Hello,

We maintain radio masts and mountain huts, and our crews still carry spare parts up the last slope on their backs. We want an electric multirotor cargo drone that folds, so that a crew can bring it on a pick-up, unfold it at the end of the road and fly the load up. Our own workshop will build about 50 a year, for ourselves and two sister companies.

It has to lift 16 kg. The load is usually a crate 400 mm long, 250 mm wide and 300 mm high, hung between the landing gear on slings with 10 mm shackle pins. Our permit ends at 45 kg at take-off. With the full load it must hover for ten minutes and land with a third of its charge left. It must run on the packs that we already stock and charge: six-cell lithium polymer, 22.2 V and 22 Ah, 72 x 120 x 200 mm, 2.5 kg each.

Two people should fold it by hand, without tools, within five minutes. Folded, it has to stand in a 1.6 m square under an 850 mm load cover. It works outdoors from -20 to 50 °C, in dust and showers. Landings are rough: allow for a drop of 100 mm with the load on.

Someone standing at the aircraft, and someone outside the rotors, must each be able to cut all the motors even when the flight computer has hung.

This is a mid-priced working tool. Cost matters, but not more than getting the load there. We have a general engineering shop with lathes, mills, saws, welding, sheet-metal work and printers. Regular suppliers do castings, mouldings, extrusions, plating, rubber, textiles, composites and electronics. Motors, propellers and radio gear can be bought.

Regards,
Head of field maintenance

---

**Weight, and how many rotors**

The permit gives 45 kg and the load takes 16, so 29 kg is left for the aircraft. I budget 23.6 kg empty. My estimate by groups is higher: body and legs 5.5, arms 2.7, drives 8.9, packs 10, electronics 1.1 and leads 0.7 make 28.9 kg. I therefore size everything for 45 kg at take-off, or 441 N.

Four rotors would each hover at 110 N, six at 74 N and eight at 55 N. The 30 x 11 inch folding propeller should give about 71 N at 2,735 rpm. Thrust goes with speed squared, so at 3,828 rpm it gives 71 x (3,828/2,735)² = 139 N. With four, that is only 1.3 times hover, too little to steer a swinging load. Eight need two more arms, hinges and drives. Six give about 830 N, 1.9 times the weight.

The six arms spread from two points 200 mm apart, which makes the body 370 mm wide and 520 mm long. That leaves room for packs between the avionics in the nose and the plugs at the tail. Neighbouring discs clear each other by about 63 mm.

**Power, and cutting it**

The packs go in series pairs, at 44.4 V. I estimate 2.66 N m per rotor in hover, at 2,785 rpm, so six take 6 x 2.66 x 292 rad/s = 4.7 kW at the shafts, or 5.5 kW from the packs at 85 % efficiency. One pair holds 977 Wh. Even with the aircraft 5 kg lighter, two thirds of that lasts only about 8.5 minutes. Two pairs hold 1,954 Wh, and two thirds of that gives 14 minutes. I take four packs.

Each pair has a 200 A fuse in its series link and its own solid-state switch. A switch conducts only while its loop is closed, through one contact of a latching button on the hood and one of a separate radio relay. Either opens both switches, without the flight controller. The relay comes with two hand senders, one for whoever stands at the aircraft and one for someone outside the rotors. A distribution board feeds six 60 A fuses, one per arm.

**An arm that folds without play**

Folding the arms down fails at once: the hinges stand 560 mm above the ground and the rotors are 636 mm beyond them. A hinge at mid-arm folds smaller, but needs a second tube joint in every arm. Hinges at the root, folding 105° sideways, bring the aircraft to about 1.43 x 1.36 m, which is enough.

I size each arm for 172 N, about 1.2 times full thrust. At the hinge fork's face that makes 172 x 0.623 = 107 N m. A cross pin or a toggle latch needs clearance, and 0.1 mm across 45 mm becomes 1.4 mm at the rotor. So fork and knuckle each carry part of one cone, and a threaded collar wedges them together. The cone's half angle is 3.2°, and the M42 x 2 thread draws the collar on and off. Nearly eleven turns bring it back to its stop, clear of the fork. An O-ring drags on the collar so that it doesn't wander. Disc springs under the hinge pin's nut brake the folded arm. It needs little, since the pin leans only 2°: a 1.9 kg arm with its centre 0.5 m out gives 0.3 N m. On the pick-up, though, the springs' 5 N m holds it only up to about 0.5 g, so it needs a strap that isn't in the model yet.

The arm tube is 35 x 1.2 mm in 7075-T6. Where it leaves the knuckle it sees 172 x 0.524 = 90 N m, and with a section modulus of 1,041 mm³ that is 87 MPa. At the cross bolt's holes it would be about 110 MPa if the knuckle took no share, against some 500 at yield; fatigue there has to be worked out. Carbon would save about half a kilogram over six arms. By my estimate the permit still lets me spend that, with only 0.1 kg left over, on a tube that our own shop saws, drills and bolts through. A printed strut inside keeps the cross bolt from crushing it.

At the tip, a pod clamps the tube, seats the motor and houses the speed controller in the propeller's wash. The bought motor has a stator stack 30 mm long. One of 20 mm is rated at 2.7 N m, and hover alone would take 99 % of that. At 30 mm I count on 2.7 x 30/20 = 4.05 N m, of which hover takes 66 %, and on 0.92 kg. The speed controllers hold its peak at 5.24 N m, or about 145 N of thrust, to spare the arms. There are no gears or encoders. Two power leads and a signal lead run inside the arm, through a 24 mm bore in the hinge, with slack in the body for the fold.

**Room for the crate**

The packs stand on a deck above the body, between rubber-faced tabs. Hung between body and beam, their 120 mm would use up nearly all the height that the slings have above the crate. The load hangs on an angle beam screwed to four posts, which tie it to both body plates. The beam's lower edge is 492 mm above the ground. The legs splay 14° to a track of 476 mm. A 300 mm crate hung 60 mm off the ground finds about 290 mm between the legs at its top edge.

For the drop, foam feet give 24 mm before anything hard touches. If the foam acts as a linear spring, the peak is 2 x 124/24 = 10.3 times the weight, or 1,140 N per leg. At the socket, 122 mm inboard, that makes 139 N m, and about 420 MPa in the 22 x 1 mm leg. Between the tees, a 20 x 1 mm skid would see 1,140 x 135/270 = 570 MPa if it bent alone, and would yield. The skid's wall is therefore 1.5 mm: 1,140 x 135/375 = 410 MPa, for 0.1 kg more. Both need 7075-T6, which yields near 500 MPa; 6061 would bend.

**Making fifty a year**

Plates, deck and other flat pieces are cut by laser, with no tooling. The plates are 1.5 mm 7075. Forks, knuckles, collars and leg sockets are milled or turned from 6061 bar and plate. Walls and housings are printed, because a mould wouldn't pay at 50. The pod is the exception: 300 a year use 35 m of one section, so an extrusion die gives the barrel, fins and keel, and milling does the rest. Motors, propellers, controllers, switches, avionics and fasteners are bought.

Leg sockets are dowelled to the lower plate first, then come the legs, the forks on their own dowels, posts, walls and the top plate. The board goes in from below, through a hatch that also serves repairs. Arms arrive complete but for propellers and plugs; the plugs go on once the leads are through the fork, and each arm needs one pin with its springs and nut. Packs and propellers go on last. A damaged arm comes off after its collar, pin and plugs are undone.

**Check against the request**

- Payload 16 kg: met by calculation, with thrust of 1.9 times the weight; the propellers' thrust is still to be tested. That is in sea-level air; at 3,000 m, where it is about a quarter thinner, the ratio falls to 1.4 and the hover to some 12 minutes. The buyer must still say how high it has to work. On the beam, 160 N at mid-span gives about 25 MPa, but the drop makes that 10.3 times as much, or 260, and 6061-T6 yields near 275. A thicker beam has to be drawn before release.
- Take-off at most 45 kg: not yet shown. I estimate 44.9 kg, which leaves only 0.1 kg, and the motors' 0.92 kg is reckoned from the torque per kilogram of a 0.61 kg motor of 2.7 N m. The sum of the groups overruns my empty budget by 5.3 kg, so the first one must be weighed. Slings and shackles aren't in the sum; unless they count as load, the arm tubes must change to carbon.
- Crate and shackles: met, with about 290 mm for 250 and 12 mm holes for 10 mm pins.
- Ten minutes with a third left: met by calculation, at 14 minutes. Cold packs give less, so -20 °C is to be tested.
- Stock packs: met, with four.
- Folded size: met, at 1.43 x 1.36 m and 759 mm high to the top of the mast.
- Folding by hand in five minutes: no tools needed; the time is to be tested. An arm folds fully only once its neighbour ahead is part folded.
- 50 °C: to be tested, since the motors run so near their rating once a rotor has stopped.
- Dust and showers: to be tested. The body is vented and drained, not sealed; the hood has a drip gasket.
- 100 mm drop: to be tested. The legs' calculated margin on yield is only about 19 %, at 420 MPa, plus whatever bending they take over from the skids. It's gone if the foam, 28 mm thick, turns solid after 19 mm instead of 24, so thicker feet have to be worked out first.
- Cutting the motors: missed. Button and relay each cut all six without the flight computer. The button lies inboard of the discs, so with the rotors turning only the relay's two hand senders are safe to use. But if the relay loses its radio link, its contacts stay as they are, and neither sender cuts anything. A lost link must cut the motors on the ground and be proved unable to do so in flight. How the relay can tell the two apart without the flight computer has to be worked out. The model below lacks this, and can't be released without it.
- Price: not costed; it must be before release.

The weakest point is heat in the motors. With one rotor stopped and its opposite idling, four must carry the aircraft down, at 2.66 x 6/4 = 3.99 N m each. Motors of 2.7 N m would run at 1.5 times their rating. These run at 99 % of theirs, which leaves nothing for steering or hot air, so I don't claim continued flight with the full load. Those four can keep it level but can't also hold its heading, so steering and landing while it turns have to be tested.

design.py (build123d, millimetres) builds the pieces and their assembly, and ends with product, the parts list, where each made piece names the folder of its shop programs. Its other words: bodies: what moves as one, the first standing still; joins: how the copies of a body hold; joints: a tree, each at 0 in the pose drawn; stops: copies that meet at the end of a range; cables: drawn only; order: each copy with the way it comes from, and how far; show: about six seconds of the product at work; carries: the load of its use; yearly: how many are made in a year; spec: the ratings, loads, sizes and flows of such a product; drives: what moves each axis; tools: tool points with their payload; balances: it walks, flies, swims or balances; tolerances: datums, sizes and fits that matter, by piece. Part 1 of 3:

FILE: design.py
"""Folding cargo hexacopter: 1,760 mm across the corner rotors, 30 inch propellers, 16 kg payload. The nose points to -y."""
import functools
import math

from build123d import *


UP, DOWN = (Align.CENTER, Align.CENTER, Align.MIN), (Align.CENTER, Align.CENTER, Align.MAX)
CUT, KEEP = Mode.SUBTRACT, Mode.INTERSECT
SIDES = (1, -1)
PITCH = {3: 0.5, 4: 0.7, 5: 0.8, 6: 1.0}
CLEAR = {3: 3.4, 4: 4.5, 5: 5.5, 6: 6.6}


def sin(angle):
    return math.sin(math.radians(angle))


def cos(angle):
    return math.cos(math.radians(angle))


def tan(angle):
    return math.tan(math.radians(angle))


def polar(radius, angle, across=0.0):
    return radius * cos(angle) - across * sin(angle), radius * sin(angle) + across * cos(angle)


def mirrored(*points):
    return [(s * x, y) for x, y in points for s in SIDES]


def quartered(*points):
    return mirrored(*[(x, s * y) for x, y in points for s in SIDES])


def spoke(radius, angle, across=0.0):
    """Three arms spread from a point behind the centre, and three from a point before it."""
    x, y = polar(radius, angle, across)
    return x, y + math.copysign(WAIST, sin(angle))


# ---------------------------------------------------------------- layout
AZIMUTHS = [30 + 60 * k for k in range(6)]
ARM_Z, DIHEDRAL, WAIST = 560, 2, 100
PIN_R, ARM_L = 192, 636                     # to the hinge, and on to the rotor
HUB_ANGLES = [55, 0, 110, 15, -20, -65]
HANDS = [1, -1] * 3                         # 1 turns anticlockwise from above

# ---------------------------------------------------------------- body
BODY_R, BAY_H, PLATE_T, DECK_T = 160, 64, 1.5, 2
BODY_X, NOSE_Y = BODY_R / cos(30), -WAIST - BODY_R
FLOOR_Z, ROOF_Z = ARM_Z - BAY_H / 2, ARM_Z + BAY_H / 2
TOP_Z = ROOF_Z + PLATE_T
WALL, WALL_GAP, WALL_CORNER = 1.8, 0.3, 0.8
POST_D, POST_R = 8, 172
END_POSTS = [spoke(POST_R, a) for a in (60, 120, 240, 300)]
SIDE_POSTS, INNER_POSTS = quartered((173, 96), (173, 16)), mirrored((100, 38), (100, -16))
POSTS = END_POSTS + SIDE_POSTS + INNER_POSTS
EYE_D, EYE_BORE, EYE_H = 13, POST_D + 0.4, 8
VENTS_X, VENT_Z, VENT_W, VENT_H = [46 + 9 * k for k in range(5)], 550, 4, 26
LAMP_X, LAMP_Z = -43, 580
CLINCH_HOLE, GROMMET_HOLE, INSERT_HOLE = 4.2, 9, 4              # for M3 clinch nuts, grommets and M3 inserts
WIRE_SLOT_Y, WIRE_SLOT = -162.5, (110, 11)
COAX_EXITS = mirrored((78, -196))
DRAINS, DRAIN = quartered((45, 215), (140, 65)), (24, 5)        # the body is vented and drained, not sealed
LAMP_HOLE, WALL_RIB, EYE_WEB = 6, 6, 11
NOSE_SCREWS, CLIP_T, CLIP_RISE = mirrored((68, 616)), 1, 8      # x and z; each holds a lead's clip inside the nose
DOWEL_D, DOWEL_L, DOWEL_OUT, DOWEL_HOLE = 3, 8, 2, 3.2          # two locate each fork and each leg socket on the lower plate

# ---------------------------------------------------------------- hood; its untorn flaps
HOOD_Y, HOOD_Z, HOOD_SLOPE = NOSE_Y - 2, 638, 15
HOOD_FRONT, HOOD_REAR, HOOD_L = 88, 78, 125                     # half widths, length
COVER_T, COVER_R, FLAP_ANGLE = 3, 4, 54
FLAP = [(0, 0), (57, 34), (79, 103), (0, math.hypot(HOOD_L, HOOD_FRONT - HOOD_REAR))]      # out from the bend, along it
GASKET_T, GASKET_SQUEEZE, GASKET_HOLE, STOP_D = 2, 0.4, 7.6, 7  # a drip seal; the cover seats on stops that pass through it
GASKET_WINDOW = [(74, 14), (66, 111), (-66, 111), (-74, 14)]
LEDGE_W, LEDGE_T, BOSS_D, BOSS_L, DRIVER_WAY = 11, 3, 9, 8, 8.4
COVER_SCREWS, FLAP_SCREW = mirrored((66, 7.5), (60, HOOD_L - 7.5)), (24, 26.5)
MAST_AT, BUTTON_AT, CAMERA_AT, PANEL_HOLE = (0, 68), (56, 34), (-28, 24), 12.2
MAST_D, MAST_WALL, MAST_L, MAST_SEAT, MAST_SOCKET, MAST_WAY = 16, 1, 84, 8, 16, 10
MAST_FOOT_W, MAST_FOOT_T, MAST_SCREW = 40, 4, 14.5
BULKHEAD_Y, BULKHEAD_FOOT, BULKHEAD_FOOT_T, BULKHEAD_HALF = -142, 12, 4, 126
BULKHEAD_SCREWS = mirrored((72, BULKHEAD_Y - 8.5))
TRAY, TRAY_Y, TRAY_T, DAMPER_H = (150, 68), -210, 2, 8
TRAY_SCREWS = mirrored((69, TRAY_Y + 27), (69, TRAY_Y - 27))
TRAY_Z = TOP_Z + DAMPER_H + TRAY_T
AVIONICS_Y, MODULE_X = -182, 45                                 # rear faces of the three units
STOP_RECEIVER, STOP_RECEIVER_Z = (40, 16, 10), 623              # inside the nose
STOP_AERIALS = mirrored((178, -215))                            # their brass ends hang beside the front legs
STOP_AERIAL_Z = 465

# ---------------------------------------------------------------- packs
PACK_W, PACK_H, PACK_L, PACK_R = 72, 120, 200, 8
PACKS = mirrored((50, -36), (173, -55))
DECK_GAP, PAD_T, PAD, PAD_Y = 4, 5, (44, 20), 82
DECK_Z = TOP_Z + DECK_GAP
PACK_Z = DECK_Z + DECK_T + PAD_T
BAND_W, BAND_T, BAND_SLOT, BANDS_Y = 20, 1.2, 3, (-60, 0, 60)
DECK_WINDOW_W, DECK_WINDOW_R = (54, 26, 54), 6                  # under the inner pack, between the packs, under the outer pack
DECK_WINDOWS = [[(-108, -50), (-26, 30)], [(-112, -28), (-4, 28)], [(-86, -26), (-6, 14)]]
TAB_W, TAB_H, TAB_R, TAB_CORNER, TAB_GAP = 30, 24, 5, 3, 2.5    # bent-up stops at both ends of each pack
TAB_PAD, TAB_PAD_T = (32, 18), 2                                # rubber between tab and pack
DECK_HALF = PACK_L / 2 + TAB_GAP - TAB_R                        # from a pack's middle to where its tabs' bends begin
HOUSING_Y, HOUSING_L, HOUSING_H, HOUSING_TOP, HOUSING_FOOT = 135, 40, 62, 98, 120
HOUSING_T, HOUSING_END = 2.4, 229                               # its roof, and the rear face of its fuse box
HOUSING_RIB = 24                                                # depth of the rib behind the sockets; the series links pass under it
SOCKETS_X, SOCKET_Y, SOCKET, SOCKET_POLE = (24, 76), 156, (28, 14), 7       # QS8-S panel sockets
SOCKET_EAR, SOCKET_FLANGE = 12.5, 2.5
SOCKET_SCREWS = mirrored(*[(x, SOCKET_Y + s * SOCKET_EAR) for x in SOCKETS_X for s in SIDES])
LID_T, LID_RIM, FUSE_WINDOW = 2, 4.5, (176, 32)
LID_SCREWS = mirrored((92.5, 179), (92.5, 223.5))
HOUSING_SCREWS = LID_SCREWS[2:] + mirrored((92, HOUSING_Y + 6))
FUSE_X, FUSE_Y, FUSE_PITCH, FUSE_Z, FUSE_TAG = 57, 202, 42, 16, 2   # a BS 88-4 bolted-tag fuse in each pair's series link
FUSE_SCREW = 10                                                 # from the middle of its block
FUSE_SCREWS = mirrored(*[(FUSE_X + s * FUSE_SCREW, FUSE_Y) for s in SIDES])
HARNESS_HOLES = mirrored((17, SOCKET_Y), (39, SOCKET_Y))
SWITCH, SWITCH_AT, SWITCH_SCREW = (38, 56, 28), (28, 104), 20   # one for each pair of packs, under the top plate
SWITCH_SCREWS = mirrored(*[(SWITCH_AT[0], SWITCH_AT[1] + s * SWITCH_SCREW) for s in SIDES])

# ---------------------------------------------------------------- distribution board
BOARD_R, BOARD_T, BOARD_GAP, BOARD_SOCKET_R = 68, 2, 15, 57
BOARD = Pos(0, 0, ROOF_Z - BOARD_GAP) * Rot(0, 180, 0)          # it hangs face down over a hatch in the belly
HATCH_OPENING, HATCH_R, HATCH_T, HATCH_CORNER = 70, 81, 2, 6
HATCH_SCREWS = quartered(polar(75.5, 30, 12)) + [(0, s * 75.5) for s in SIDES]     # all clear of the cargo beam
BOARD_SCREWS = [polar(68, a - 30) for a in AZIMUTHS]
TERMINALS, TERMINAL_HOLE, TERMINAL_D, TERMINAL_H = mirrored((12, 0), (36, 0)), 8.4, 14, 8
LUG_PALM, LUG_BARREL, LUG_REACH = 1.5, 8, 24
XT60_PITCH, XT60_HOLE, XT60_H, XT30_PITCH, XT30_HOLE, XT30_AT = 7.2, 4.5, 24, 5, 1.8, (-24, -46)      # upright XT60 and XT30 board sockets

# ---------------------------------------------------------------- hinge: x along the arm from the pin
PIN_Y, PIN_D, PIN_HEAD, PIN_HEAD_H, PIN_FLATS = 17, 8, 11, 3, 9 # the head passes the upper cheek and bears on the lug
PIN_SCREW, PIN_THREAD, PIN_PLAY, PIN_BEVEL = 6, 10, 0.03, 0.4
PIN_RELIEF_D, PIN_RELIEF_W = 4.6, 1.6
DISC_D, DISC_BORE, DISC_H = 15, 6.2, 1.55                       # disc springs under the pin's nut brake the arm with about 5 N m
FOLD = 105                                  # a few degrees more, and the tube meets the next fork
FORK_W, FORK_H, FORK_FACE, FORK_STEP, FORK_ROOT, CHEEK_R = 50, 52, 13, -34, -62, 8
FORK_POCKETS, FORK_POCKET_R = [(45, 40, 0, -13.5), (45, 47, 1.7, -37.5), (22, 60, 1.7, -37.5)], 8      # width, height, middle and floor
FORK_SCREWS = [(r, s * 16) for r in (137, 151) for s in SIDES]  # along the spoke and across it
FORK_DOWELS = [(144, s * 20.5) for s in SIDES]
PLATE_TAP, DOWEL_DRILL = 12, 7.5
RECESS_Z, RECESS, RECESS_AT, RECESS_R, PIN_SEAT = 22, (38, 27), (-10, -7.5), 5, (-9, 9)
LUG_R, LUG_H, LUG_HEEL, LUG_PLAY, LUG_LEAD = 7.5, 32, 2, 0.4, 1 # the play lies above the lug
WEB_X = (FORK_W / 2 - PIN_Y) / tan(FOLD) - LUG_R / sin(FOLD)    # the lug meets the web when the arm is folded
PARTING_Y, SLOT_R, WAY_D, THROAT_D = -5, 5, 24, 31
TONGUE_X, CONE_D, CONE_TAPER, END_PLAY = 31, 45, 1 / 9, 0.3
CONE_RELIEF = 0.3                           # off the knuckle's cone, so that the collar meets the fork's tongue first
THREAD_D, THREAD_PITCH, THREAD_X = 42, 2, (40, 72)
RING_D, RING_CORD, RING_GROOVE, RING_LAND = 39, 2, 3.15, 42.3   # an O-ring 39 x 2 in the thread's relief drags on the shut collar
HEAD_D, SLEEVE_D, SLEEVE_X, SLEEVE_FLATS, FLATS_X = 60, 39, 112, 37.6, 93
COLLAR_X, COLLAR_L, COLLAR_D, COLLAR_NECK, COLLAR_TAIL, COLLAR_STEP = 17.5, 56.5, 52, 49, 46, 44.5
TAKE_UP = COLLAR_X - FORK_FACE              # the collar can run so much further on, as the cones wear
FLUTES, FLUTE_R, FLUTE_DEPTH, FLUTE_L = 24, 5, 0.8, 36.5
CROSS_X, CROSS_HOLE = 100, 5.1              # an M5 x 45 bolt clocks the bonded tube, and stops the collar
UNLOCK = (CROSS_X - 8.5 / 2 - COLLAR_X - COLLAR_L) / THREAD_PITCH * 360     # the collar backs off to the cross bolt's head
TUBE_D, TUBE_WALL, TUBE_X = 35, 1.2, 52
GLUE_BORE, CLAMP_BORE = 35.2, 35.1          # in the knuckle, for epoxy, and in the pod
STRUT_D, STRUT_WEB, STRUT_RIM, STRUT_PLAY = 13, 2, (6, 1.5), 0.3        # it keeps the cross bolt from crushing the tube
STRUT_FLANGE, SOCKET_X = 1.5, TUBE_X - 2    # its stop on the tube's end, and the floor of the knuckle's socket

# ---------------------------------------------------------------- pod: from the motor's axis, z from the tube's
POD_X, POD_W, POD_Z, BARREL_D, POD_BORE, POD_CORNER = (-80, 38), 56, (12, 36), 42, 33.5, 8
SEAT_Z, SEAT_X, POD_SOCKET_X = 30, -45.5, -37
KEEL_W, KEEL_Z, FIN_Z, FIN_W, FINS_Y, FIN_X = 16, -21.5, -27, 2, (-7, 0, 7), -44
GROOVES_Y, GROOVE_W, GROOVE_Z = (-22, -15, -8, 8, 15, 22), 4, 31
SLIT_W, SLIT_X, CLAMP_X, CLAMP_Z, CLAMP_SEAT, CLAMP_TAP = 4, -46, (-72, -56), 24, 12, -10
CROSS_SLIT_W = 2                                                # down to the axis, so that the two jaws can close
KEY_X, KEY_HOLE = -64, 4.1                                      # an M4 screw through the keel clocks the pod on its tube
CAVITY_X, CAVITY_W, CAVITY_Z, CAVITY_R, ESC_H = (-33, 35), 41, 15, 6, 10
PILOT_D, PILOT_H, MOTOR_SCREW = 46, 2, 24                       # the motor's spigot, and its four M3 on 48 x 48
LENS_BORE, LENS_L = 37.5, 2.5                                   # the bore goes on under the cavity
TUBE_L = ARM_L + POD_SOCKET_X - TUBE_X

# ---------------------------------------------------------------- the bought motor: z from the pod's seat
MOTOR_D, RING_BORE, RING_Z, CAP_Z, CAP_TOP, CAP_BEVEL = 88.6, 85.4, 6, 44, 50, 1.5
BASE_D, BASE_T, STEM_D, STEM_H = 88, 5, 32, 40
STATOR_D, STATOR_Z, STATOR_H, END_TURN, SLOTS, POLES, AIR_GAP = 81, 10, 30, 2.5, 36, 40, 0.4
SHAFT_D, SHAFT_END, SPIGOT_D, SPIGOT_H = 12, 1, 16, 3
FAN_R, FAN_DEPTH, FAN_RIBS, FAN_OUTLET = 17, 4, 6, 24           # the air leaves under the cap's rim
BASE_VENTS, BASE_VENT_D = [polar(36.5, a + b) for a in (90, 270) for b in (-20, 0, 20)], 9
PHASE_X, PHASE_SLOT = 32, (15, 6)

PROP_R, PIVOT_X, HUB_W, HUB_WAIST, HUB_T, HUB_BLOCK, HUB_PLATE_T = 381, 32, 26, 21, 5.5, 18, 2.5
HUB_SCREWS, HUB_WINDOW = quartered((10, 7)), 12
ROOT_R, ROOT_T, PIVOT_D, PIVOT_PLAY, WASHER_D, WASHER_T = 12, 6, 8, 0.05, 20, 1.2       # each root is clamped between two flat washers
HUB_GAP = ROOT_T + 2 * WASHER_T
HUB_H = HUB_T + HUB_GAP + HUB_PLATE_T
BLADE_FOLD = math.degrees(math.atan2(HUB_WAIST / 2, HUB_BLOCK - PIVOT_X) - math.asin(ROOT_R / math.hypot(HUB_WAIST / 2, PIVOT_X - HUB_BLOCK)))
BLADE = [  # from the pivot, chord, leading edge, thickness, edge land, pitch angle, camber
    (18, 24, 12, 6, 6, 0, 0), (26, 25, 12.5, 5.8, 4.6, 2, 0), (45, 37, 16, 5, 1.6, 12, 0.8), (75, 58, 23, 4.4, 0.9, 20, 2.2),
    (110, 68, 26, 4.2, 0.8, 17.5, 3), (160, 66, 25, 3.8, 0.8, 13, 3), (220, 57, 21, 3.3, 0.8, 10, 2.6),
    (280, 44, 16, 2.7, 0.8, 8, 2), (325, 30, 10, 2, 0.8, 7, 1.3), (PROP_R - PIVOT_X, 15, 2, 1.4, 0.8, 6.5, 0.5)]

# ---------------------------------------------------------------- legs, straps and antennas
LEG_D, LEG_WALL, LEG_SPLAY, LEG_X, LEG_Y, LEG_FROM, LEG_L = 22, 1, 14, 116, 115, 13, 548
SKID_D, SKID_WALL, SKID_L, FOAM_W, FOAM_L = 20, 1.5, 640, 34, 140
SKID_Z = 38                                                     # the foam feet give 24 mm before the tees touch
LEG_RISE = (FLOOR_Z - SKID_Z) / cos(LEG_SPLAY)                  # along the leg, from skid to floor plate
LEG_BOLTS = (44, 535)                                           # shear bolts, snug at 2 N m
LEG_SOCKET_W, LEG_SOCKET_HALF, LEG_FOOT, LEG_FOOT_T, LEG_FOOT_R = 27, 14, 28.5, 8, 4.5
LEG_BORE, LEG_SHIFT = LEG_D + 0.1, BAY_H * tan(LEG_SPLAY)
LEG_SCREWS = [(a * 23, b * 8) for a in SIDES for b in SIDES]
LEG_DOWELS = mirrored((LEG_SCREWS[0][0], 0))
LEG_MOUTH, LEG_LEAD = 3.5, 0.8                                  # depth of the socket's wider mouth, and its lead-in
TEE_D, TEE_H, TEE_BARREL, TEE_L, TEE_FLATS, TEE_PLAY = 29, 62, 28, 56, 27, 0.3
TEE_BOSS, TEE_DRAIN, GUSSET_T, GUSSET = 12, 5, 5, [(TEE_L / 2, 11), (TEE_L / 2, 15), (12, 34)]
STRAP_W, STRAP_T, STRAP_OFFSET, STRAP_ENDS = 38, 2, 20, (66, 418)
STRAP_EYES, STRAP_EYE = (90, 398), (18, 8)                      # the straps only steady the load, which hangs on the beam
TIES, TIE_W, TIE_T = (146, 276, 378), 4.8, 1.2
BEAM, BEAM_T, BEAM_L, BEAM_GAUGE, BEAM_HOLE_GAUGE = 30, 2, 362, 10, 17
BEAM_HOLES, BEAM_HOLE_D = (-96, -64, -32, 0, 32, 64, 96), 12    # for the load's slings
ANTENNA_ARMS, ANTENNA_X, ANTENNA_AT = (3, 5), 180, (7, -37)
BAND_CLAMP_L, BAND_CLAMP_WALL, BAND_CLAMP_SLIT, BAND_CLAMP_Z, BAND_CLAMP_EAR = 16, 3, 2, -26, 12
SMA_D, SMA_FLAT, SMA_NUT, SMA_GAP, SMA_DEPTH = 6.35, 2.65, 2.5, 0.5, 5      # the 1/4-36 thread of an SMA socket, and its flat
SMA_L = BAND_CLAMP_L + SMA_NUT + SMA_GAP + SMA_DEPTH


def cone_d(x):
    return CONE_D - (x - FORK_FACE) * CONE_TAPER


def pad_z(x, side):
    """Height of a fork's upper or lower pad: the pads lie level while the arm rises."""
    return (side * BAY_H / 2 - x * sin(DIHEDRAL)) / cos(DIHEDRAL)


# ---------------------------------------------------------------- frames
SPOKES = [Pos(*spoke(0, a)) * Rot(0, 0, a) for a in AZIMUTHS]
ARMS = [s * Pos(PIN_R, 0, ARM_Z) * Rot(0, -DIHEDRAL, 0) for s in SPOKES]
LEVEL = Rot(0, DIHEDRAL, 0) * Pos(-PIN_R, 0, 0)                 # the spoke's origin, seen from a fork
PODS = [a * Pos(ARM_L, 0, 0) for a in ARMS]
MOTORS = [p * Pos(0, 0, SEAT_Z) for p in PODS]
HUBS = [m * Pos(0, 0, CAP_TOP) * Rot(0, 0, h - a) for m, h, a in zip(MOTORS, HUB_ANGLES, AZIMUTHS)]
PIVOTS = [h * Rot(0, 0, a) * Pos(PIVOT_X, 0, HUB_T) for h in HUBS for a in (0, 180)]
LEG_SEATS = [Rot(0, 0, a) * Pos(LEG_X, s * LEG_Y, FLOOR_Z) for a in (0, 180) for s in SIDES]
LEG_AXIS = Rot(0, -LEG_SPLAY, 0) * Pos(0, 0, -LEG_RISE)         # the skid's centre, seen from a leg socket
LEGS = [s * LEG_AXIS for s in LEG_SEATS]
SKIDS = [leg * Pos(0, -LEG_Y, 0) for leg in LEGS[::2]]
HOOD = Pos(0, HOOD_Y, HOOD_Z) * Rot(HOOD_SLOPE, 0, 0)
HOOD_TAPER = math.degrees(math.atan2(HOOD_FRONT - HOOD_REAR, HOOD_L))
FLAP_HINGE = Pos(HOOD_FRONT, 0, 0) * Rot(0, 0, HOOD_TAPER)
FLAP_PLANE = FLAP_HINGE * Pos(0, 0, -COVER_R) * Rot(0, FLAP_ANGLE, 0) * Pos(0, 0, COVER_R)
FLIP, TO_X, TO_Y = Rot(180, 0, 0), Rot(0, 90, 0), Rot(-90, 0, 0)        # turn +z to -z, +x and +y


def at(points, z, turn=Rot(0, 0, 0)):
    return [Pos(x, y, z) * turn for x, y in points]


def each(frames, *places):
    return [f * p for f in frames for p in places]


def other_side(place):
    plane = Plane(place)
    across = [Vector(-v.X, v.Y, v.Z) for v in (plane.origin, plane.x_dir, plane.z_dir)]
    return Plane(origin=across[0], x_dir=across[1], z_dir=across[2]).location


COVER_SEATS = [HOOD * Pos(*p) for p in COVER_SCREWS] + [f(HOOD * FLAP_PLANE * Pos(*FLAP_SCREW)) for f in (Location, other_side)]
MAST = Pos((HOOD * Pos(*MAST_AT, COVER_T)).position)
BEAM_SCREWS = [p for p in POSTS if p[1] == INNER_POSTS[-1][1]]          # the load hangs on four posts, and so on both plates
BEAM_Y, BEAM_Z = BEAM_SCREWS[0][1] + BEAM_GAUGE, FLOOR_Z - PLATE_T - DECK_GAP
FORK_HOLES = [spoke(r, a, y) for a in AZIMUTHS for r, y in FORK_SCREWS]
LOWER_SCREWS = FORK_HOLES + quartered(*[(LEG_X + x, LEG_Y + y) for x, y in LEG_SCREWS]) + [p for p in POSTS if p not in BEAM_SCREWS]
UPPER_HOLES = FORK_HOLES + quartered(*[(LEG_X - LEG_SHIFT + x, LEG_Y + y) for x, y in LEG_SCREWS]) + POSTS
DECK_SCREWS = INNER_POSTS + [p for p in SIDE_POSTS if p[1] < 0] + mirrored((LEG_X - LEG_SHIFT + LEG_SCREWS[3][0], LEG_SCREWS[3][1] - LEG_Y))
TOP_SCREWS = [p for p in UPPER_HOLES if min(math.dist(p, q) for q in DECK_SCREWS) > 0.1]
CLINCH_NUTS = BULKHEAD_SCREWS + TRAY_SCREWS
DOWELS = [spoke(r, a, y) for a in AZIMUTHS for r, y in FORK_DOWELS] + [tuple((seat * Pos(*p)).position)[:2] for seat in LEG_SEATS for p in LEG_DOWELS]


# ---------------------------------------------------------------- shared sketches and features
def outline(points, plane=Plane.XY):
    with BuildSketch(plane) as sketch:
        with BuildLine():
            Polyline(*points, close=True)
        make_face()
    return sketch.sketch


def spin(profile, axis=Axis.Z, mode=Mode.ADD):
    """Revolves a profile of (diameter, place along the axis)."""
    if axis == Axis.Z:
        revolve(outline([(d / 2, z) for d, z in profile], Plane.XZ), axis, mode=mode)
    else:
        revolve(outline([(x, d / 2) for d, x in profile]), axis, mode=mode)


def drill(places, d, depth):
    """Holes that go down each place's z axis."""
    with Locations(*places):
        Cylinder(d / 2, depth, align=DOWN, mode=CUT)


def tap(places, d, depth, drilled):
    drill(places, d, depth)
    drill(places, d - PITCH[d], drilled)


def holes(points, d):
    with Locations(*points):
        Circle(d / 2, mode=CUT)


def hexagon(apothem, corner=0.0):
    with BuildSketch() as sketch:
        RegularPolygon(apothem, 6, major_radius=False)
        if corner:
            fillet(sketch.vertices(), corner)
    return sketch.sketch


def ring(outside, bore, height):
    with BuildPart() as part:
        Cylinder(outside / 2, height, align=UP)
        Cylinder(bore / 2, height, align=UP, mode=CUT)
    return part.part


# ================================================================ body
def body_plan(inset=0.0):
    shift = inset * tan(15)
    corners = [(BODY_X - inset, WAIST - shift), ((BODY_R - inset) * tan(30), WAIST + BODY_R - inset)]
    right = [(x, -y) for x, y in corners[::-1]] + corners
    with BuildSketch() as sketch:
        add(outline(right + [(-x, -y) for x, y in right]))
        if not inset:
            fillet(sketch.vertices(), 2)
    return sketch.sketch


def between_forks(first, last):
    """The plan between the forks at two azimuths."""
    gap = FORK_W / 2 + WALL_GAP
    return outline([spoke(100, first, gap), spoke(300, first, gap), spoke(500, (first + last) / 2), spoke(300, last, -gap), spoke(100, last, -gap)])


def make_lower_plate():
    with BuildPart() as part:
        with BuildSketch():
            add(body_plan())
            add(hexagon(HATCH_OPENING, HATCH_CORNER), mode=CUT)
            holes(LOWER_SCREWS + BEAM_SCREWS, CLEAR[4])
            holes(DOWELS, DOWEL_HOLE)
            holes(HATCH_SCREWS, CLINCH_HOLE)
            holes(HOUSING_SCREWS, DRIVER_WAY)
            holes(COAX_EXITS, GROMMET_HOLE)
            holes(quartered((LEG_X, LEG_Y)), LEG_D + 3)
            with Locations(*DRAINS):
                SlotOverall(*DRAIN, rotation=90, mode=CUT)
        extrude(amount=PLATE_T)
    return part.part


def make_hatch():
    with BuildPart() as part:
        with BuildSketch():
            add(hexagon(HATCH_R, HATCH_CORNER))
            holes(HATCH_SCREWS, CLEAR[3])
        extrude(amount=HATCH_T)
    return part.part


def make_top_plate():
    nose = between_forks(210, 330) - body_plan(WALL + WALL_GAP)         # the nose wall passes here
    with BuildPart() as part:
        with BuildSketch():
            add(body_plan())
            add(nose, mode=CUT)
            holes(UPPER_HOLES, CLEAR[4])
            holes(CLINCH_NUTS, CLINCH_HOLE)
            holes(HOUSING_SCREWS + BOARD_SCREWS + FUSE_SCREWS + SWITCH_SCREWS, CLEAR[3])
            holes(HARNESS_HOLES, GROMMET_HOLE)
            with Locations((0, WIRE_SLOT_Y)):
                SlotOverall(*WIRE_SLOT, mode=CUT)
        extrude(amount=PLATE_T)
    return part.part


def deck_plan():
    (mid_x, mid_y), (side_x, side_y) = PACKS[0], PACKS[2]
    inner, outer, gap_x = side_x - PACK_W / 2, side_x + PACK_W / 2, (mid_x + side_x) / 2
    right = [(inner, mid_y - DECK_HALF), (inner, side_y - DECK_HALF), (outer, side_y - DECK_HALF), (outer, side_y + DECK_HALF),
             (inner, side_y + DECK_HALF), (gap_x, mid_y + DECK_HALF)]
    with BuildSketch() as plan:
        add(outline(right + [(-x, y) for x, y in right[::-1]]))
        fillet(plan.vertices(), 2)
        for x, width, spans in zip((mid_x, gap_x, side_x), DECK_WINDOW_W, DECK_WINDOWS):
            for y0, y1 in spans:
                with Locations(*mirrored((x, (y0 + y1) / 2))):
                    RectangleRounded(width, y1 - y0, DECK_WINDOW_R, mode=CUT)
        slots = [(mid_x + s * (PACK_W + BAND_SLOT) / 2, mid_y + y) for s in SIDES for y in BANDS_Y]
        slots += [(inner - BAND_SLOT / 2, side_y + y) for y in BANDS_Y]
        with Locations(*mirrored(*slots)):
            RectangleRounded(BAND_SLOT, BAND_W + BAND_SLOT, 1, mode=CUT)
        holes(DECK_SCREWS, CLEAR[4])
    return plan.sketch


TABS = [Pos(x, y) * Rot(0, 0, a) * Pos(0, DECK_HALF) for x, y in PACKS for a in (0, 180)]      # y points away from the pack


def deck_tab():
    with BuildPart() as part:
        with BuildSketch(Plane.YZ):
            with Locations((0, DECK_T + TAB_R)):
                Circle(TAB_R + DECK_T)
                Circle(TAB_R, mode=CUT)
                Rectangle(TAB_H, TAB_H, align=(Align.MIN, Align.MAX), mode=KEEP)
            with Locations((TAB_R, DECK_T + TAB_R)):
                Rectangle(DECK_T, TAB_H - DECK_T - TAB_R, align=Align.MIN)
        extrude(amount=TAB_W / 2, both=True)
        fillet(part.edges().filter_by(Axis.Y).group_by(Axis.Z)[-1], TAB_CORNER)
    return part.part


def make_battery_deck():
    plan, tab = deck_plan(), deck_tab()
    with BuildPart() as part:
        extrude(plan, amount=DECK_T, dir=(0, 0, 1))
        with Locations(*TABS):
            add(tab)
    return part.part


def wall(region, posts, ends):
    """A wall between the plates: an eye on each post, and a rib where it meets a fork."""
    with BuildPart() as part:
        with BuildSketch():
            add(body_plan())
            add(body_plan(WALL), mode=CUT)
            add(region, mode=KEEP)
            with Locations(*[Pos(*spoke(BODY_R - 1, a, s * (FORK_W / 2 + WALL_GAP + WALL / 2))) * Rot(0, 0, a) for a, s in ends]):
                Rectangle(WALL_RIB, WALL, align=(Align.MAX, Align.CENTER))
            with Locations(*[Pos(*p) * Rot(0, 0, a) for p, a in posts]):
                Circle(EYE_D / 2)
                Rectangle(EYE_WEB, WALL, align=(Align.MIN, Align.CENTER))
                Circle(EYE_BORE / 2, mode=CUT)
            offset(amount=-WALL_CORNER)
            offset(amount=WALL_CORNER)
        extrude(amount=BAY_H / 2, both=True)
    return part.part


def make_tail_wall():
    return wall(between_forks(30, 90), [(END_POSTS[0], 60)], [(30, 1), (90, -1)])


def make_side_wall():
    gap = FORK_W / 2 + WALL_GAP
    region = outline([(100, WALL_GAP / 2), (300, WALL_GAP / 2), spoke(300, 30, -gap), spoke(100, 30, -gap)])
    return wall(region, [(p, 0) for p in SIDE_POSTS[::4]], [(30, -1)])


def trim_to_hood(drop, keep=Keep.BOTTOM):
    for place in (HOOD, HOOD * FLAP_PLANE, other_side(HOOD * FLAP_PLANE)):
        split(bisect_by=Plane(place).offset(-drop), keep=keep)


def under_hood(plan, foot, drop):
    """A plan raised from its foot to a roof that lies so far below the cover."""
    with BuildPart() as part:
        with BuildSketch(Plane.XY.offset(foot)):
            add(plan)
        extrude(amount=200)
        trim_to_hood(drop)
    return part.part


ROOF_DROP = GASKET_T - GASKET_SQUEEZE


def nose_plan(width):
    with BuildSketch() as sketch:
        add(body_plan())
        add(body_plan(width), mode=CUT)
        add(between_forks(210, 330), mode=KEEP)
    return sketch.sketch


def make_nose_wall():
    seats = COVER_SEATS[:2] + COVER_SEATS[4:]
    face = Plane.XZ.offset(-NOSE_Y)
    shell = under_hood(nose_plan(WALL), FLOOR_Z, ROOF_DROP)
    ledge = under_hood(nose_plan(LEDGE_W), TOP_Z + 6, ROOF_DROP) - under_hood(hexagon(2 * BODY_R), FLOOR_Z, ROOF_DROP + LEDGE_T)
    with BuildPart() as part:
        add(ledge)
        drill([(*p, 2 * HOOD_Z - TOP_Z) for p in TOP_SCREWS if p[1] < TRAY_Y], DRIVER_WAY, 2 * (HOOD_Z - TOP_Z))
        add(shell)
        with Locations(*seats):
            Cylinder(STOP_D / 2, ROOF_DROP, align=DOWN)
        with Locations(*[s * Pos(0, 0, -ROOF_DROP) for s in seats]):
            Cylinder(BOSS_D / 2, BOSS_L, align=DOWN)
        for z in (FLOOR_Z, ROOF_Z - EYE_H):
            with BuildSketch(Plane.XY.offset(z)):
                with Locations(*END_POSTS[2:]):
                    Circle(EYE_D / 2)
                    Rectangle(EYE_D, 10, align=(Align.CENTER, Align.MAX))
                    Circle(EYE_BORE / 2, mode=CUT)
            extrude(amount=EYE_H)
        drill(seats, INSERT_HOLE, BOSS_L - 1)
        with BuildSketch(face):
            with Locations((0, FLOOR_Z)):
                Rectangle(FORK_W + 2 * WALL_GAP, 2 * BAY_H)
            with Locations(*[(x, VENT_Z) for x in VENTS_X]):
                SlotOverall(VENT_H, VENT_W, rotation=90)
            with Locations((LAMP_X, LAMP_Z)):
                Circle(LAMP_HOLE / 2)
            with Locations(*NOSE_SCREWS):
                Circle(CLEAR[3] / 2)
        extrude(amount=-WALL, mode=CUT)
    return part.part


def make_bulkhead():
    seats = COVER_SEATS[2:4]

    def plan(depth, half=BULKHEAD_HALF):
        return outline([(-half, BULKHEAD_Y), (-half, BULKHEAD_Y - depth), (half, BULKHEAD_Y - depth), (half, BULKHEAD_Y)])

    shell = under_hood(plan(WALL), TOP_Z, ROOF_DROP)
    ledge = under_hood(plan(LEDGE_W - 3), TOP_Z + 6, ROOF_DROP) - under_hood(hexagon(2 * BODY_R), FLOOR_Z, ROOF_DROP + LEDGE_T)
    with BuildPart() as part:
        add(ledge)
        drill([(*p, 2 * HOOD_Z - TOP_Z) for p in BULKHEAD_SCREWS], DRIVER_WAY, 2 * (HOOD_Z - TOP_Z))
        add(shell)
        extrude(Pos(0, 0, TOP_Z) * plan(BULKHEAD_FOOT, BULKHEAD_HALF - 22), amount=BULKHEAD_FOOT_T, dir=(0, 0, 1))
        with Locations(*seats):
            Cylinder(STOP_D / 2, ROOF_DROP, align=DOWN)
        with Locations(*[s * Pos(0, 0, -ROOF_DROP) for s in seats]):
            Cylinder(BOSS_D / 2, BOSS_L, align=DOWN)
            Box(BOSS_D, 7, BOSS_L, align=(Align.CENTER, Align.MIN, Align.MAX))
        split(bisect_by=Plane.XZ.offset(-BULKHEAD_Y), keep=Keep.TOP)
        drill(seats, INSERT_HOLE, BOSS_L - 1)
        drill([(*p, TOP_Z + BULKHEAD_FOOT_T) for p in BULKHEAD_SCREWS], CLEAR[3], BULKHEAD_FOOT_T)
    return part.part


HOOD_SIDE = [tuple((FLAP_HINGE * Pos(*p)).position)[:2] for p in (FLAP[0], FLAP[-1])]      # where the right bend begins


def hood_sheet(low, thickness):
    """A sheet that follows the hood: flat top, two bends and two flaps."""
    end = FLAP[-1][1]
    edge = outline([(0, low), (end, low), (end, low + thickness), (0, low + thickness)], Plane(FLAP_HINGE * Plane.YZ.location))
    with BuildPart() as part:
        extrude(outline([(0, 0), *HOOD_SIDE, (0, HOOD_L)], Plane.XY.offset(low)), amount=thickness, dir=(0, 0, 1))
        revolve(edge, Axis((0, 0, -COVER_R), (0, 1, 0)).located(FLAP_HINGE), FLAP_ANGLE)
        extrude(outline(FLAP, Plane(FLAP_PLANE).offset(low)), amount=thickness, dir=Plane(FLAP_PLANE).z_dir)
        mirror(about=Plane.YZ)
    return part.part


MAST_SCREWS = [(MAST_AT[0] + a * MAST_SCREW, MAST_AT[1] + b * MAST_SCREW) for a in SIDES for b in SIDES]
COVER_HOLES = [(COVER_SCREWS + MAST_SCREWS, CLEAR[3]), ([BUTTON_AT, CAMERA_AT], PANEL_HOLE), ([MAST_AT], MAST_WAY + 4)]


def make_cover():
    sheet = hood_sheet(0, COVER_T)
    flap_screw = FLAP_PLANE * Pos(*FLAP_SCREW, COVER_T)
    with BuildPart() as part:
        add(sheet)
        for points, d in COVER_HOLES:
            drill([(*p, COVER_T) for p in points], d, COVER_T)
        drill([flap_screw, other_side(flap_screw)], CLEAR[3], COVER_T)
    return part.part


def make_cover_gasket():
    sheet = hood_sheet(-GASKET_T, GASKET_T)
    flap_screw = FLAP_PLANE * Pos(*FLAP_SCREW)
    with BuildPart() as part:
        add(sheet)
        extrude(outline(GASKET_WINDOW), amount=GASKET_T, dir=(0, 0, -1), mode=CUT)
        drill([Pos(*p) for p in COVER_SCREWS] + [flap_screw, other_side(flap_screw)], GASKET_HOLE, GASKET_T)
    return part.part


def make_mast_foot():
    with BuildPart() as part:
        with Locations((0, 0, -10)):
            Cylinder(MAST_D / 2 + 3, 10 + MAST_SEAT + MAST_SOCKET, align=UP)
        slope = Plane(Rot(HOOD_SLOPE, 0, 0))
        with BuildSketch(slope):
            RectangleRounded(MAST_FOOT_W, MAST_FOOT_W, 5)
            with GridLocations(2 * MAST_SCREW, 2 * MAST_SCREW, 2, 2):
                Circle(CLEAR[3] / 2, mode=CUT)
        extrude(amount=MAST_FOOT_T)
        split(bisect_by=slope)
        drill([(0, 0, MAST_SEAT + MAST_SOCKET)], MAST_D + 0.3, MAST_SOCKET)
        drill([(0, 0, MAST_SEAT)], MAST_WAY, 20)
    return part.part


def make_mast():
    return ring(MAST_D, MAST_D - 2 * MAST_WALL, MAST_L)


def make_controller_tray():
    with BuildPart() as part:
        with BuildSketch():
            RectangleRounded(*TRAY, 6)
            holes([(x, y - TRAY_Y) for x, y in TRAY_SCREWS], CLEAR[3])
        extrude(amount=TRAY_T)
    return part.part


def make_plug_housing():
    """Four sockets in a roof between sloping ends, and behind them a box for the fuses."""
    def profile(inset, y):
        side = inset * math.hypot(1, (HOUSING_FOOT - HOUSING_TOP) / HOUSING_H)
        roof = HOUSING_T if inset else 0
        top = HOUSING_TOP + roof * (HOUSING_FOOT - HOUSING_TOP) / HOUSING_H - side
        return outline([(side - HOUSING_FOOT, 0), (HOUSING_FOOT - side, 0), (top, HOUSING_H - roof), (-top, HOUSING_H - roof)], Plane.XZ.offset(-y))

    roof_holes = at(SOCKET_SCREWS + LID_SCREWS, HOUSING_H)
    with BuildPart() as part:
        extrude(profile(0, HOUSING_Y), amount=HOUSING_L, dir=(0, 1, 0))
        with Locations((0, (HOUSING_Y + HOUSING_END) / 2)):
            Box(2 * HOUSING_TOP, HOUSING_END - HOUSING_Y, HOUSING_H, align=UP)
            Box(2 * (HOUSING_TOP - WALL), HOUSING_END - HOUSING_Y - 2 * WALL, HOUSING_H - HOUSING_T, align=UP, mode=CUT)
        extrude(profile(WALL, HOUSING_Y + WALL), amount=HOUSING_L - 2 * WALL, dir=(0, 1, 0), mode=CUT)
        with Locations((0, HOUSING_Y + HOUSING_L - HOUSING_T / 2, HOUSING_H)):      # the rib takes the plugs' push and pull to both ends
            Box(2 * HOUSING_TOP, HOUSING_T, HOUSING_RIB, align=DOWN)
        with Locations(*HOUSING_SCREWS):                        # posts and bosses for the inserts
            Cylinder(BOSS_D / 2, HOUSING_H, align=UP)
        with Locations(*roof_holes):
            Cylinder(BOSS_D / 2, BOSS_L, align=DOWN)
        drill(at(HOUSING_SCREWS, 0, FLIP), INSERT_HOLE, BOSS_L + 1)
        drill(roof_holes, INSERT_HOLE, BOSS_L)
        with BuildSketch(Plane.XY.offset(HOUSING_H)):
            with Locations(*mirrored(*[(x, SOCKET_Y) for x in SOCKETS_X])):
                Rectangle(SOCKET[0] + 0.4, SOCKET[1] + 0.4)
            with Locations((0, FUSE_Y)):
                RectangleRounded(*FUSE_WINDOW, 4)
        extrude(amount=-HOUSING_T, mode=CUT)
    return part.part


def make_fuse_lid():
    (x, front), (_, rear) = LID_SCREWS[::2]
    with BuildPart() as part:
        with BuildSketch():
            with Locations((0, (front + rear) / 2)):
                RectangleRounded(2 * (x + LID_RIM), rear - front + 2 * LID_RIM, LID_RIM)
            holes(LID_SCREWS, CLEAR[3])
        extrude(amount=LID_T)
    return part.part


def pad(size, thickness):
    with BuildPart() as part:
        with BuildSketch():
            RectangleRounded(*size, 3)
        extrude(amount=thickness)
    return part.part


def make_pack_pad():
    return pad(PAD, PAD_T)


def make_tab_pad():
    return pad(TAB_PAD, TAB_PAD_T)


XT60_PINS = [polar(BOARD_SOCKET_R, a, s * XT60_PITCH / 2) for a in AZIMUTHS for s in SIDES]
XT30_PINS = [(XT30_AT[0] + s * XT30_PITCH / 2, XT30_AT[1]) for s in SIDES]


def make_distribution_board():
    with BuildPart() as part:
        with BuildSketch():
            add(hexagon(BOARD_R))
            holes(BOARD_SCREWS, 3.2)
            holes(TERMINALS, TERMINAL_HOLE)
            holes(XT60_PINS, XT60_HOLE)
            holes(XT30_PINS, XT30_HOLE)
        extrude(amount=BOARD_T)
    return part.part


# ================================================================ hinge and arm
FORK_TAPS = [LEVEL * Pos(r, y, s * BAY_H / 2) * (Rot(0, 0, 0) if s > 0 else FLIP) for s in SIDES for r, y in FORK_SCREWS]
FORK_PINS = [LEVEL * Pos(r, y, -BAY_H / 2) * FLIP for r, y in FORK_DOWELS]


def make_hinge_fork():
    side = [(FORK_FACE, -FORK_H / 2), (FORK_FACE, FORK_H / 2), (FORK_STEP, FORK_H / 2), (FORK_STEP, pad_z(FORK_STEP, 1)), (FORK_ROOT, pad_z(FORK_ROOT, 1)),
            (FORK_ROOT, pad_z(FORK_ROOT, -1)), (FORK_STEP, pad_z(FORK_STEP, -1)), (FORK_STEP, -FORK_H / 2)]
    with BuildPart() as part:
        extrude(outline(side, Plane.XZ), amount=FORK_W / 2, both=True)
        fillet(part.edges().filter_by(Axis.Z).group_by(Axis.X)[-1].sort_by(Axis.Y)[-1], CHEEK_R)
        spin([(0, FORK_FACE), (CONE_D, FORK_FACE), (cone_d(TONGUE_X), TONGUE_X), (0, TONGUE_X)], Axis.X)
        with Locations((FORK_FACE, PARTING_Y, 0)):
            Box(TONGUE_X, FORK_W, FORK_H, align=(Align.MIN, Align.MIN, Align.CENTER), mode=CUT)
        with BuildSketch(Plane.YZ.offset(WEB_X)):               # the slot for the lug
            with Locations((PARTING_Y, LUG_PLAY / 2)):
                RectangleRounded(FORK_W, LUG_H + LUG_PLAY, SLOT_R, align=(Align.MIN, Align.CENTER))
        extrude(amount=FORK_FACE - WEB_X, mode=CUT)
        for width, height, middle, floor in FORK_POCKETS:
            with BuildSketch(Plane.YZ.offset(FORK_ROOT)):
                with Locations((0, middle)):
                    RectangleRounded(width, height, FORK_POCKET_R)
            extrude(amount=floor - FORK_ROOT, mode=CUT)
        drill([Pos(TONGUE_X, 0, 0) * TO_X], WAY_D, TONGUE_X - FORK_ROOT)
        for s in SIDES:
            with BuildSketch(Plane.XY.offset(s * RECESS_Z)):
                with Locations(RECESS_AT):
                    RectangleRounded(*RECESS, RECESS_R)
                with Locations(PIN_SEAT):
                    RectangleRounded(FORK_W, FORK_W, RECESS_R, align=Align.MIN)
            extrude(amount=s * (FORK_H / 2 - RECESS_Z), mode=CUT)
        drill([(0, PIN_Y, 0)], PIN_D, RECESS_Z)
        with Locations((0, PIN_Y, RECESS_Z)):
            CounterSinkHole(PIN_HEAD / 2, PIN_HEAD / 2 + PIN_BEVEL, RECESS_Z, 90)
        drill(FORK_TAPS, 4, PLATE_TAP)
        drill(FORK_PINS, DOWEL_D, DOWEL_L - DOWEL_OUT)
        drill(FORK_PINS, DOWEL_D - 0.2, DOWEL_DRILL)
    return part.part


LUG_X, SHOULDER_X, RELIEF_X = FORK_FACE + END_PLAY, TONGUE_X + END_PLAY, THREAD_X[0] - RING_GROOVE
KNUCKLE_OUTSIDE = [(HEAD_D, -LUG_R), (HEAD_D, LUG_X), *[(cone_d(x) - CONE_RELIEF, x) for x in (LUG_X, RELIEF_X)], (RING_D, RELIEF_X), (RING_D, THREAD_X[0]),
                   (THREAD_D, THREAD_X[0]), (THREAD_D, THREAD_X[1] - 1.5), (SLEEVE_D, THREAD_X[1]), (SLEEVE_D, SLEEVE_X - 0.4), (SLEEVE_D - 0.8, SLEEVE_X)]
KNUCKLE_INSIDE = [(GLUE_BORE + 1, SLEEVE_X), (GLUE_BORE, SLEEVE_X - 0.5), (GLUE_BORE, SOCKET_X), (THROAT_D, SOCKET_X), (THROAT_D, THREAD_X[0] + 1), (WAY_D, RELIEF_X), (WAY_D, -LUG_R)]
LUG_SLANT = math.degrees(math.atan2(-PIN_Y, LUG_HEEL) - math.acos(LUG_R / math.hypot(PIN_Y, LUG_HEEL)))


def lug_plan():
    x, y = polar(LUG_R, LUG_SLANT)
    with BuildSketch() as sketch:
        with BuildLine():
            Polyline((x, PIN_Y + y), (LUG_HEEL, 0), (LUG_X, 0), (LUG_X, PIN_Y + LUG_R), (0, PIN_Y + LUG_R))
            ThreePointArc((0, PIN_Y + LUG_R), (-LUG_R, PIN_Y), (x, PIN_Y + y))
        make_face()
    return sketch.sketch


def make_hinge_knuckle():
    with BuildPart() as part:
        spin([(WAY_D, LUG_X)] + KNUCKLE_OUTSIDE[2:] + KNUCKLE_INSIDE[:-1], Axis.X)
        with Locations((SHOULDER_X, PARTING_Y, 0)):             # the place of the fork's tongue
            Box(SHOULDER_X, HEAD_D, HEAD_D, align=(Align.MAX, Align.MAX, Align.CENTER), mode=CUT)
        extrude(lug_plan(), amount=LUG_H / 2, both=True)
        drill([Pos(LUG_X, 0, 0) * TO_X], WAY_D, LUG_X + LUG_R)
        with Locations((0, PIN_Y, LUG_H / 2)):
            CounterSinkHole(PIN_D / 2, PIN_D / 2 + PIN_BEVEL, LUG_H, 90)
        for s in SIDES:                                         # lead-ins on the lug's nose
            corner = [(-LUG_R, s * (LUG_H / 2 - LUG_LEAD)), (-LUG_R, s * LUG_H / 2), (LUG_LEAD - LUG_R, s * LUG_H / 2)]
            extrude(outline(corner, Plane.XZ), amount=HEAD_D / 2, both=True, mode=CUT)
        with Locations(*[(FLATS_X, 0, s * (SLEEVE_FLATS / 2 + 1)) for s in SIDES]):
            Box(SLEEVE_X - FLATS_X, SLEEVE_D, 2, align=(Align.MIN, Align.CENTER, Align.CENTER), mode=CUT)
        drill([(CROSS_X, 0, SLEEVE_D / 2)], CROSS_HOLE, SLEEVE_D)
    return part.part


COLLAR_END = COLLAR_X + COLLAR_L
COLLAR_OUTSIDE = [(COLLAR_D - 1.6, COLLAR_X), (COLLAR_D, COLLAR_X + 0.8), (COLLAR_D, COLLAR_X + COLLAR_STEP), (COLLAR_NECK, COLLAR_X + COLLAR_STEP + 1.5),
                  (COLLAR_NECK, COLLAR_END - 4), (COLLAR_TAIL, COLLAR_END)]
COLLAR_THREAD, LAND_X = THREAD_X[0] + TAKE_UP, FORK_FACE + (CONE_D - RING_LAND) / CONE_TAPER
COLLAR_INSIDE = [(THREAD_D, COLLAR_END), (THREAD_D, COLLAR_THREAD), (RING_LAND, COLLAR_THREAD), (RING_LAND, LAND_X),
                 (cone_d(COLLAR_X + 0.5), COLLAR_X + 0.5), (cone_d(COLLAR_X) + 1, COLLAR_X)]


def make_lock_collar():
    with BuildPart() as part:
        spin(COLLAR_OUTSIDE + COLLAR_INSIDE, Axis.X)
        with BuildSketch(Plane.YZ.offset(COLLAR_X)):
            with PolarLocations(COLLAR_D / 2 + FLUTE_R - FLUTE_DEPTH, FLUTES):
                Circle(FLUTE_R)
        extrude(amount=FLUTE_L, mode=CUT)
    return part.part


PIN_GRIP, PIN_END, PIN_TOP = RECESS_Z + LUG_H / 2 - 0.5, -RECESS_Z - LUG_H / 2 - PIN_THREAD, RECESS_Z - LUG_H / 2 + PIN_HEAD_H       # from the lug's top
PIN_SHANK, PIN_CROWN = PIN_D - PIN_PLAY, PIN_HEAD - PIN_PLAY
PIN_PROFILE = [(0, PIN_END), (PIN_SCREW - 1.4, PIN_END), (PIN_SCREW, PIN_END + 0.7), (PIN_SCREW, -PIN_GRIP), (PIN_SHANK - 1, -PIN_GRIP), (PIN_SHANK, -PIN_GRIP + 0.5), (PIN_SHANK, 0),
               (PIN_CROWN, 0), (PIN_CROWN, PIN_TOP - PIN_BEVEL), (PIN_CROWN - 2 * PIN_BEVEL, PIN_TOP), (0, PIN_TOP)]


def make_hinge_pin():
    with BuildPart() as part:
        spin(PIN_PROFILE)
        spin([(d, -PIN_GRIP - z) for d, z in ((PIN_RELIEF_D, 0), (PIN_D, 0), (PIN_D, PIN_RELIEF_W), (PIN_RELIEF_D, PIN_RELIEF_W))], mode=CUT)
        with Locations(*[(s * (PIN_FLATS / 2 + 1), 0, PIN_TOP) for s in SIDES]):
            Box(2, PIN_HEAD, PIN_HEAD_H, align=DOWN, mode=CUT)
    return part.part


def make_arm_tube():
    with BuildPart() as part:
        spin([(TUBE_D, 0), (TUBE_D, TUBE_L), (TUBE_D - 2 * TUBE_WALL, TUBE_L), (TUBE_D - 2 * TUBE_WALL, 0)], Axis.X)
        drill([(CROSS_X - TUBE_X, 0, TUBE_D / 2)], CROSS_HOLE, TUBE_D)
        drill([(ARM_L + KEY_X - TUBE_X, 0, 0)], KEY_HOLE, TUBE_D / 2)
    return part.part

def make_tube_strut():
    bore, bolt_x, (rim_l, rim_t) = TUBE_D - 2 * TUBE_WALL - STRUT_PLAY, CROSS_X - TUBE_X, STRUT_RIM
    way, flange = bore - 2 * rim_t, TUBE_D - STRUT_PLAY
    with BuildPart() as part:
        Box(bolt_x, STRUT_WEB, bore, align=(Align.MIN, Align.CENTER, Align.CENTER))
        with Locations((bolt_x, 0, 0)):
            Cylinder(STRUT_D / 2, bore)
        spin([(0, 0), (bore, 0), (bore, bolt_x + STRUT_D), (0, bolt_x + STRUT_D)], Axis.X, KEEP)
        spin([(way, -STRUT_FLANGE), (flange, -STRUT_FLANGE), (flange, 0), (bore, 0), (bore, rim_l), (way, rim_l)], Axis.X)
        drill([(bolt_x, 0, bore / 2)], CLEAR[6], bore)
    return part.part


def sma_section(play=0.0):
    """The socket's threaded barrel, with its flat on top."""
    with BuildSketch() as sketch:
        Circle(SMA_D / 2 + play / 2)
        with Locations((0, SMA_FLAT + play)):
            Rectangle(2 * SMA_D, SMA_D, align=(Align.CENTER, Align.MIN), mode=CUT)
    return sketch.sketch


def make_antenna_clamp():
    y, z = ANTENNA_AT
    with BuildPart() as part:
        with BuildSketch(Plane.YZ):
            Circle(TUBE_D / 2 + BAND_CLAMP_WALL)
            Rectangle(BAND_CLAMP_EAR, 5 - BAND_CLAMP_Z, align=(Align.CENTER, Align.MAX))
            with Locations((y, 0)):
                Rectangle(BAND_CLAMP_EAR, -z, align=(Align.CENTER, Align.MAX))
            with Locations((y, z)):
                Circle(BAND_CLAMP_EAR / 2)
                add(sma_section(0.25), mode=CUT)
            Circle(TUBE_D / 2 + 0.05, mode=CUT)
            Rectangle(BAND_CLAMP_SLIT, 60, align=(Align.CENTER, Align.MAX), mode=CUT)
        extrude(amount=BAND_CLAMP_L / 2, both=True)
        drill([Pos(0, y + BAND_CLAMP_EAR / 2, BAND_CLAMP_Z) * TO_Y], CLEAR[3], 30)
    return part.part


# ================================================================ pod
def pod_section():
    with BuildSketch() as sketch:
        Circle(BARREL_D / 2)
        with Locations((0, POD_Z[0])):
            Rectangle(POD_W, POD_Z[1] - POD_Z[0], align=(Align.CENTER, Align.MIN))
        add(outline([(-KEEL_W / 2, KEEL_Z), (KEEL_W / 2, KEEL_Z), (KEEL_W / 2 + 7, KEEL_Z + 8), (-KEEL_W / 2 - 7, KEEL_Z + 8)]))
        with Locations(*[(y, FIN_Z) for y in FINS_Y]):
            Rectangle(FIN_W, KEEL_Z - FIN_Z, align=(Align.CENTER, Align.MIN))
        with Locations(*[(y, GROOVE_Z) for y in GROOVES_Y]):
            Rectangle(GROOVE_W, 10, align=(Align.CENTER, Align.MIN), mode=CUT)
        Circle(POD_BORE / 2, mode=CUT)
    return sketch.sketch


MOTOR_SCREWS = [(a * MOTOR_SCREW, b * MOTOR_SCREW) for a in SIDES for b in SIDES]


def make_motor_pod():
    with BuildPart() as part:
        with BuildSketch(Plane.YZ.offset(POD_X[0])):
            add(pod_section())
        extrude(amount=POD_X[1] - POD_X[0])
        with Locations((SEAT_X, 0, SEAT_Z)):
            Box(100, POD_W, 10, align=(Align.MIN, Align.CENTER, Align.MIN), mode=CUT)
        fillet([e for e in part.edges().filter_by(Axis.Z).group_by(Axis.X)[-1] if abs(e.center().Y) > POD_W / 2 - 1], POD_CORNER)
        with Locations((FIN_X, 0, KEEL_Z)):
            Box(100, POD_W, 10, align=(Align.MAX, Align.CENTER, Align.MAX), mode=CUT)
        spin([(0, POD_X[0]), (CLAMP_BORE + 1, POD_X[0]), (CLAMP_BORE, POD_X[0] + 0.5), (CLAMP_BORE, POD_SOCKET_X), (0, POD_SOCKET_X)], Axis.X, CUT)
        drill([Pos(POD_X[1], 0, 0) * TO_X], LENS_BORE, POD_X[1] - CAVITY_X[0])
        drill([(KEY_X, 0, 0)], 4, -KEEL_Z)
        with BuildSketch(Plane.XY.offset(CAVITY_Z)):
            with Locations((sum(CAVITY_X) / 2, 0)):
                RectangleRounded(CAVITY_X[1] - CAVITY_X[0], CAVITY_W, CAVITY_R)
        extrude(amount=SEAT_Z - CAVITY_Z, mode=CUT)
        drill([(0, 0, SEAT_Z)], PILOT_D + 0.1, PILOT_H + 0.5)
        drill([(*p, SEAT_Z) for p in MOTOR_SCREWS], CLEAR[3], SEAT_Z - POD_Z[0])
        with BuildSketch(Plane.XY.offset(POD_Z[1])):            # the clamp's slit
            with Locations((POD_X[0], 0)):
                SlotOverall(2 * (SLIT_X - POD_X[0]), SLIT_W)
        extrude(amount=-POD_Z[1], mode=CUT)
        with Locations((SEAT_X, 0, 0)):
            Box(CROSS_SLIT_W, POD_W, POD_Z[1], align=(Align.MAX, Align.CENTER, Align.MIN), mode=CUT)
        screws = [Pos(x, POD_W / 2, CLAMP_Z) * TO_Y for x in CLAMP_X]
        drill(screws, 8, POD_W / 2 - CLAMP_SEAT)
        drill(screws, CLEAR[4], POD_W / 2)
        tap(screws, 4, POD_W / 2 - CLAMP_TAP, POD_W / 2 - CLAMP_TAP + 3)
    return part.part


# ================================================================ the bought motor and propeller
def make_motor_stator():
    with BuildPart() as part:
        spin([(0, -PILOT_H), (PILOT_D - 1, -PILOT_H), (PILOT_D, -PILOT_H + 0.5), (PILOT_D, 0), (BASE_D - 1, 0), (BASE_D, 0.5), (BASE_D, BASE_T - 0.5), (BASE_D - 1, BASE_T),
              (STEM_D, BASE_T), (STEM_D, STEM_H), (SHAFT_D + 0.05, STEM_H), (SHAFT_D + 0.05, 0), (0, 0)])
        drill(at(MOTOR_SCREWS, BASE_T), 3, BASE_T)
        drill(at(BASE_VENTS, BASE_T), BASE_VENT_D, BASE_T)
        with BuildSketch():
            with Locations((PHASE_X, 0)):
                SlotOverall(*PHASE_SLOT, rotation=90)
        extrude(amount=BASE_T, mode=CUT)
        with BuildSketch(Plane.XY.offset(STATOR_Z)):
            Circle(29.5)
            Circle(26, mode=CUT)
            with PolarLocations(21, 6):
                Rectangle(12, 3)
            with PolarLocations(34.5, SLOTS):
                Rectangle(11, 2.6)
            with PolarLocations(STATOR_D / 2 - 0.6, SLOTS):
                Rectangle(1, 5.4)
        extrude(amount=STATOR_H)
    return part.part


def make_motor_winding():
    low, high = -END_TURN, STATOR_H + END_TURN
    with BuildPart() as part:
        spin([(61, low), (77, low), (78.6, low + 2), (78.6, high - 2), (77, high), (61, high), (59.2, high - 2), (59.2, low + 2)])
        with PolarLocations(34.5, SLOTS):
            Box(12, 2.6, STATOR_H, align=UP, mode=CUT)
    return part.part
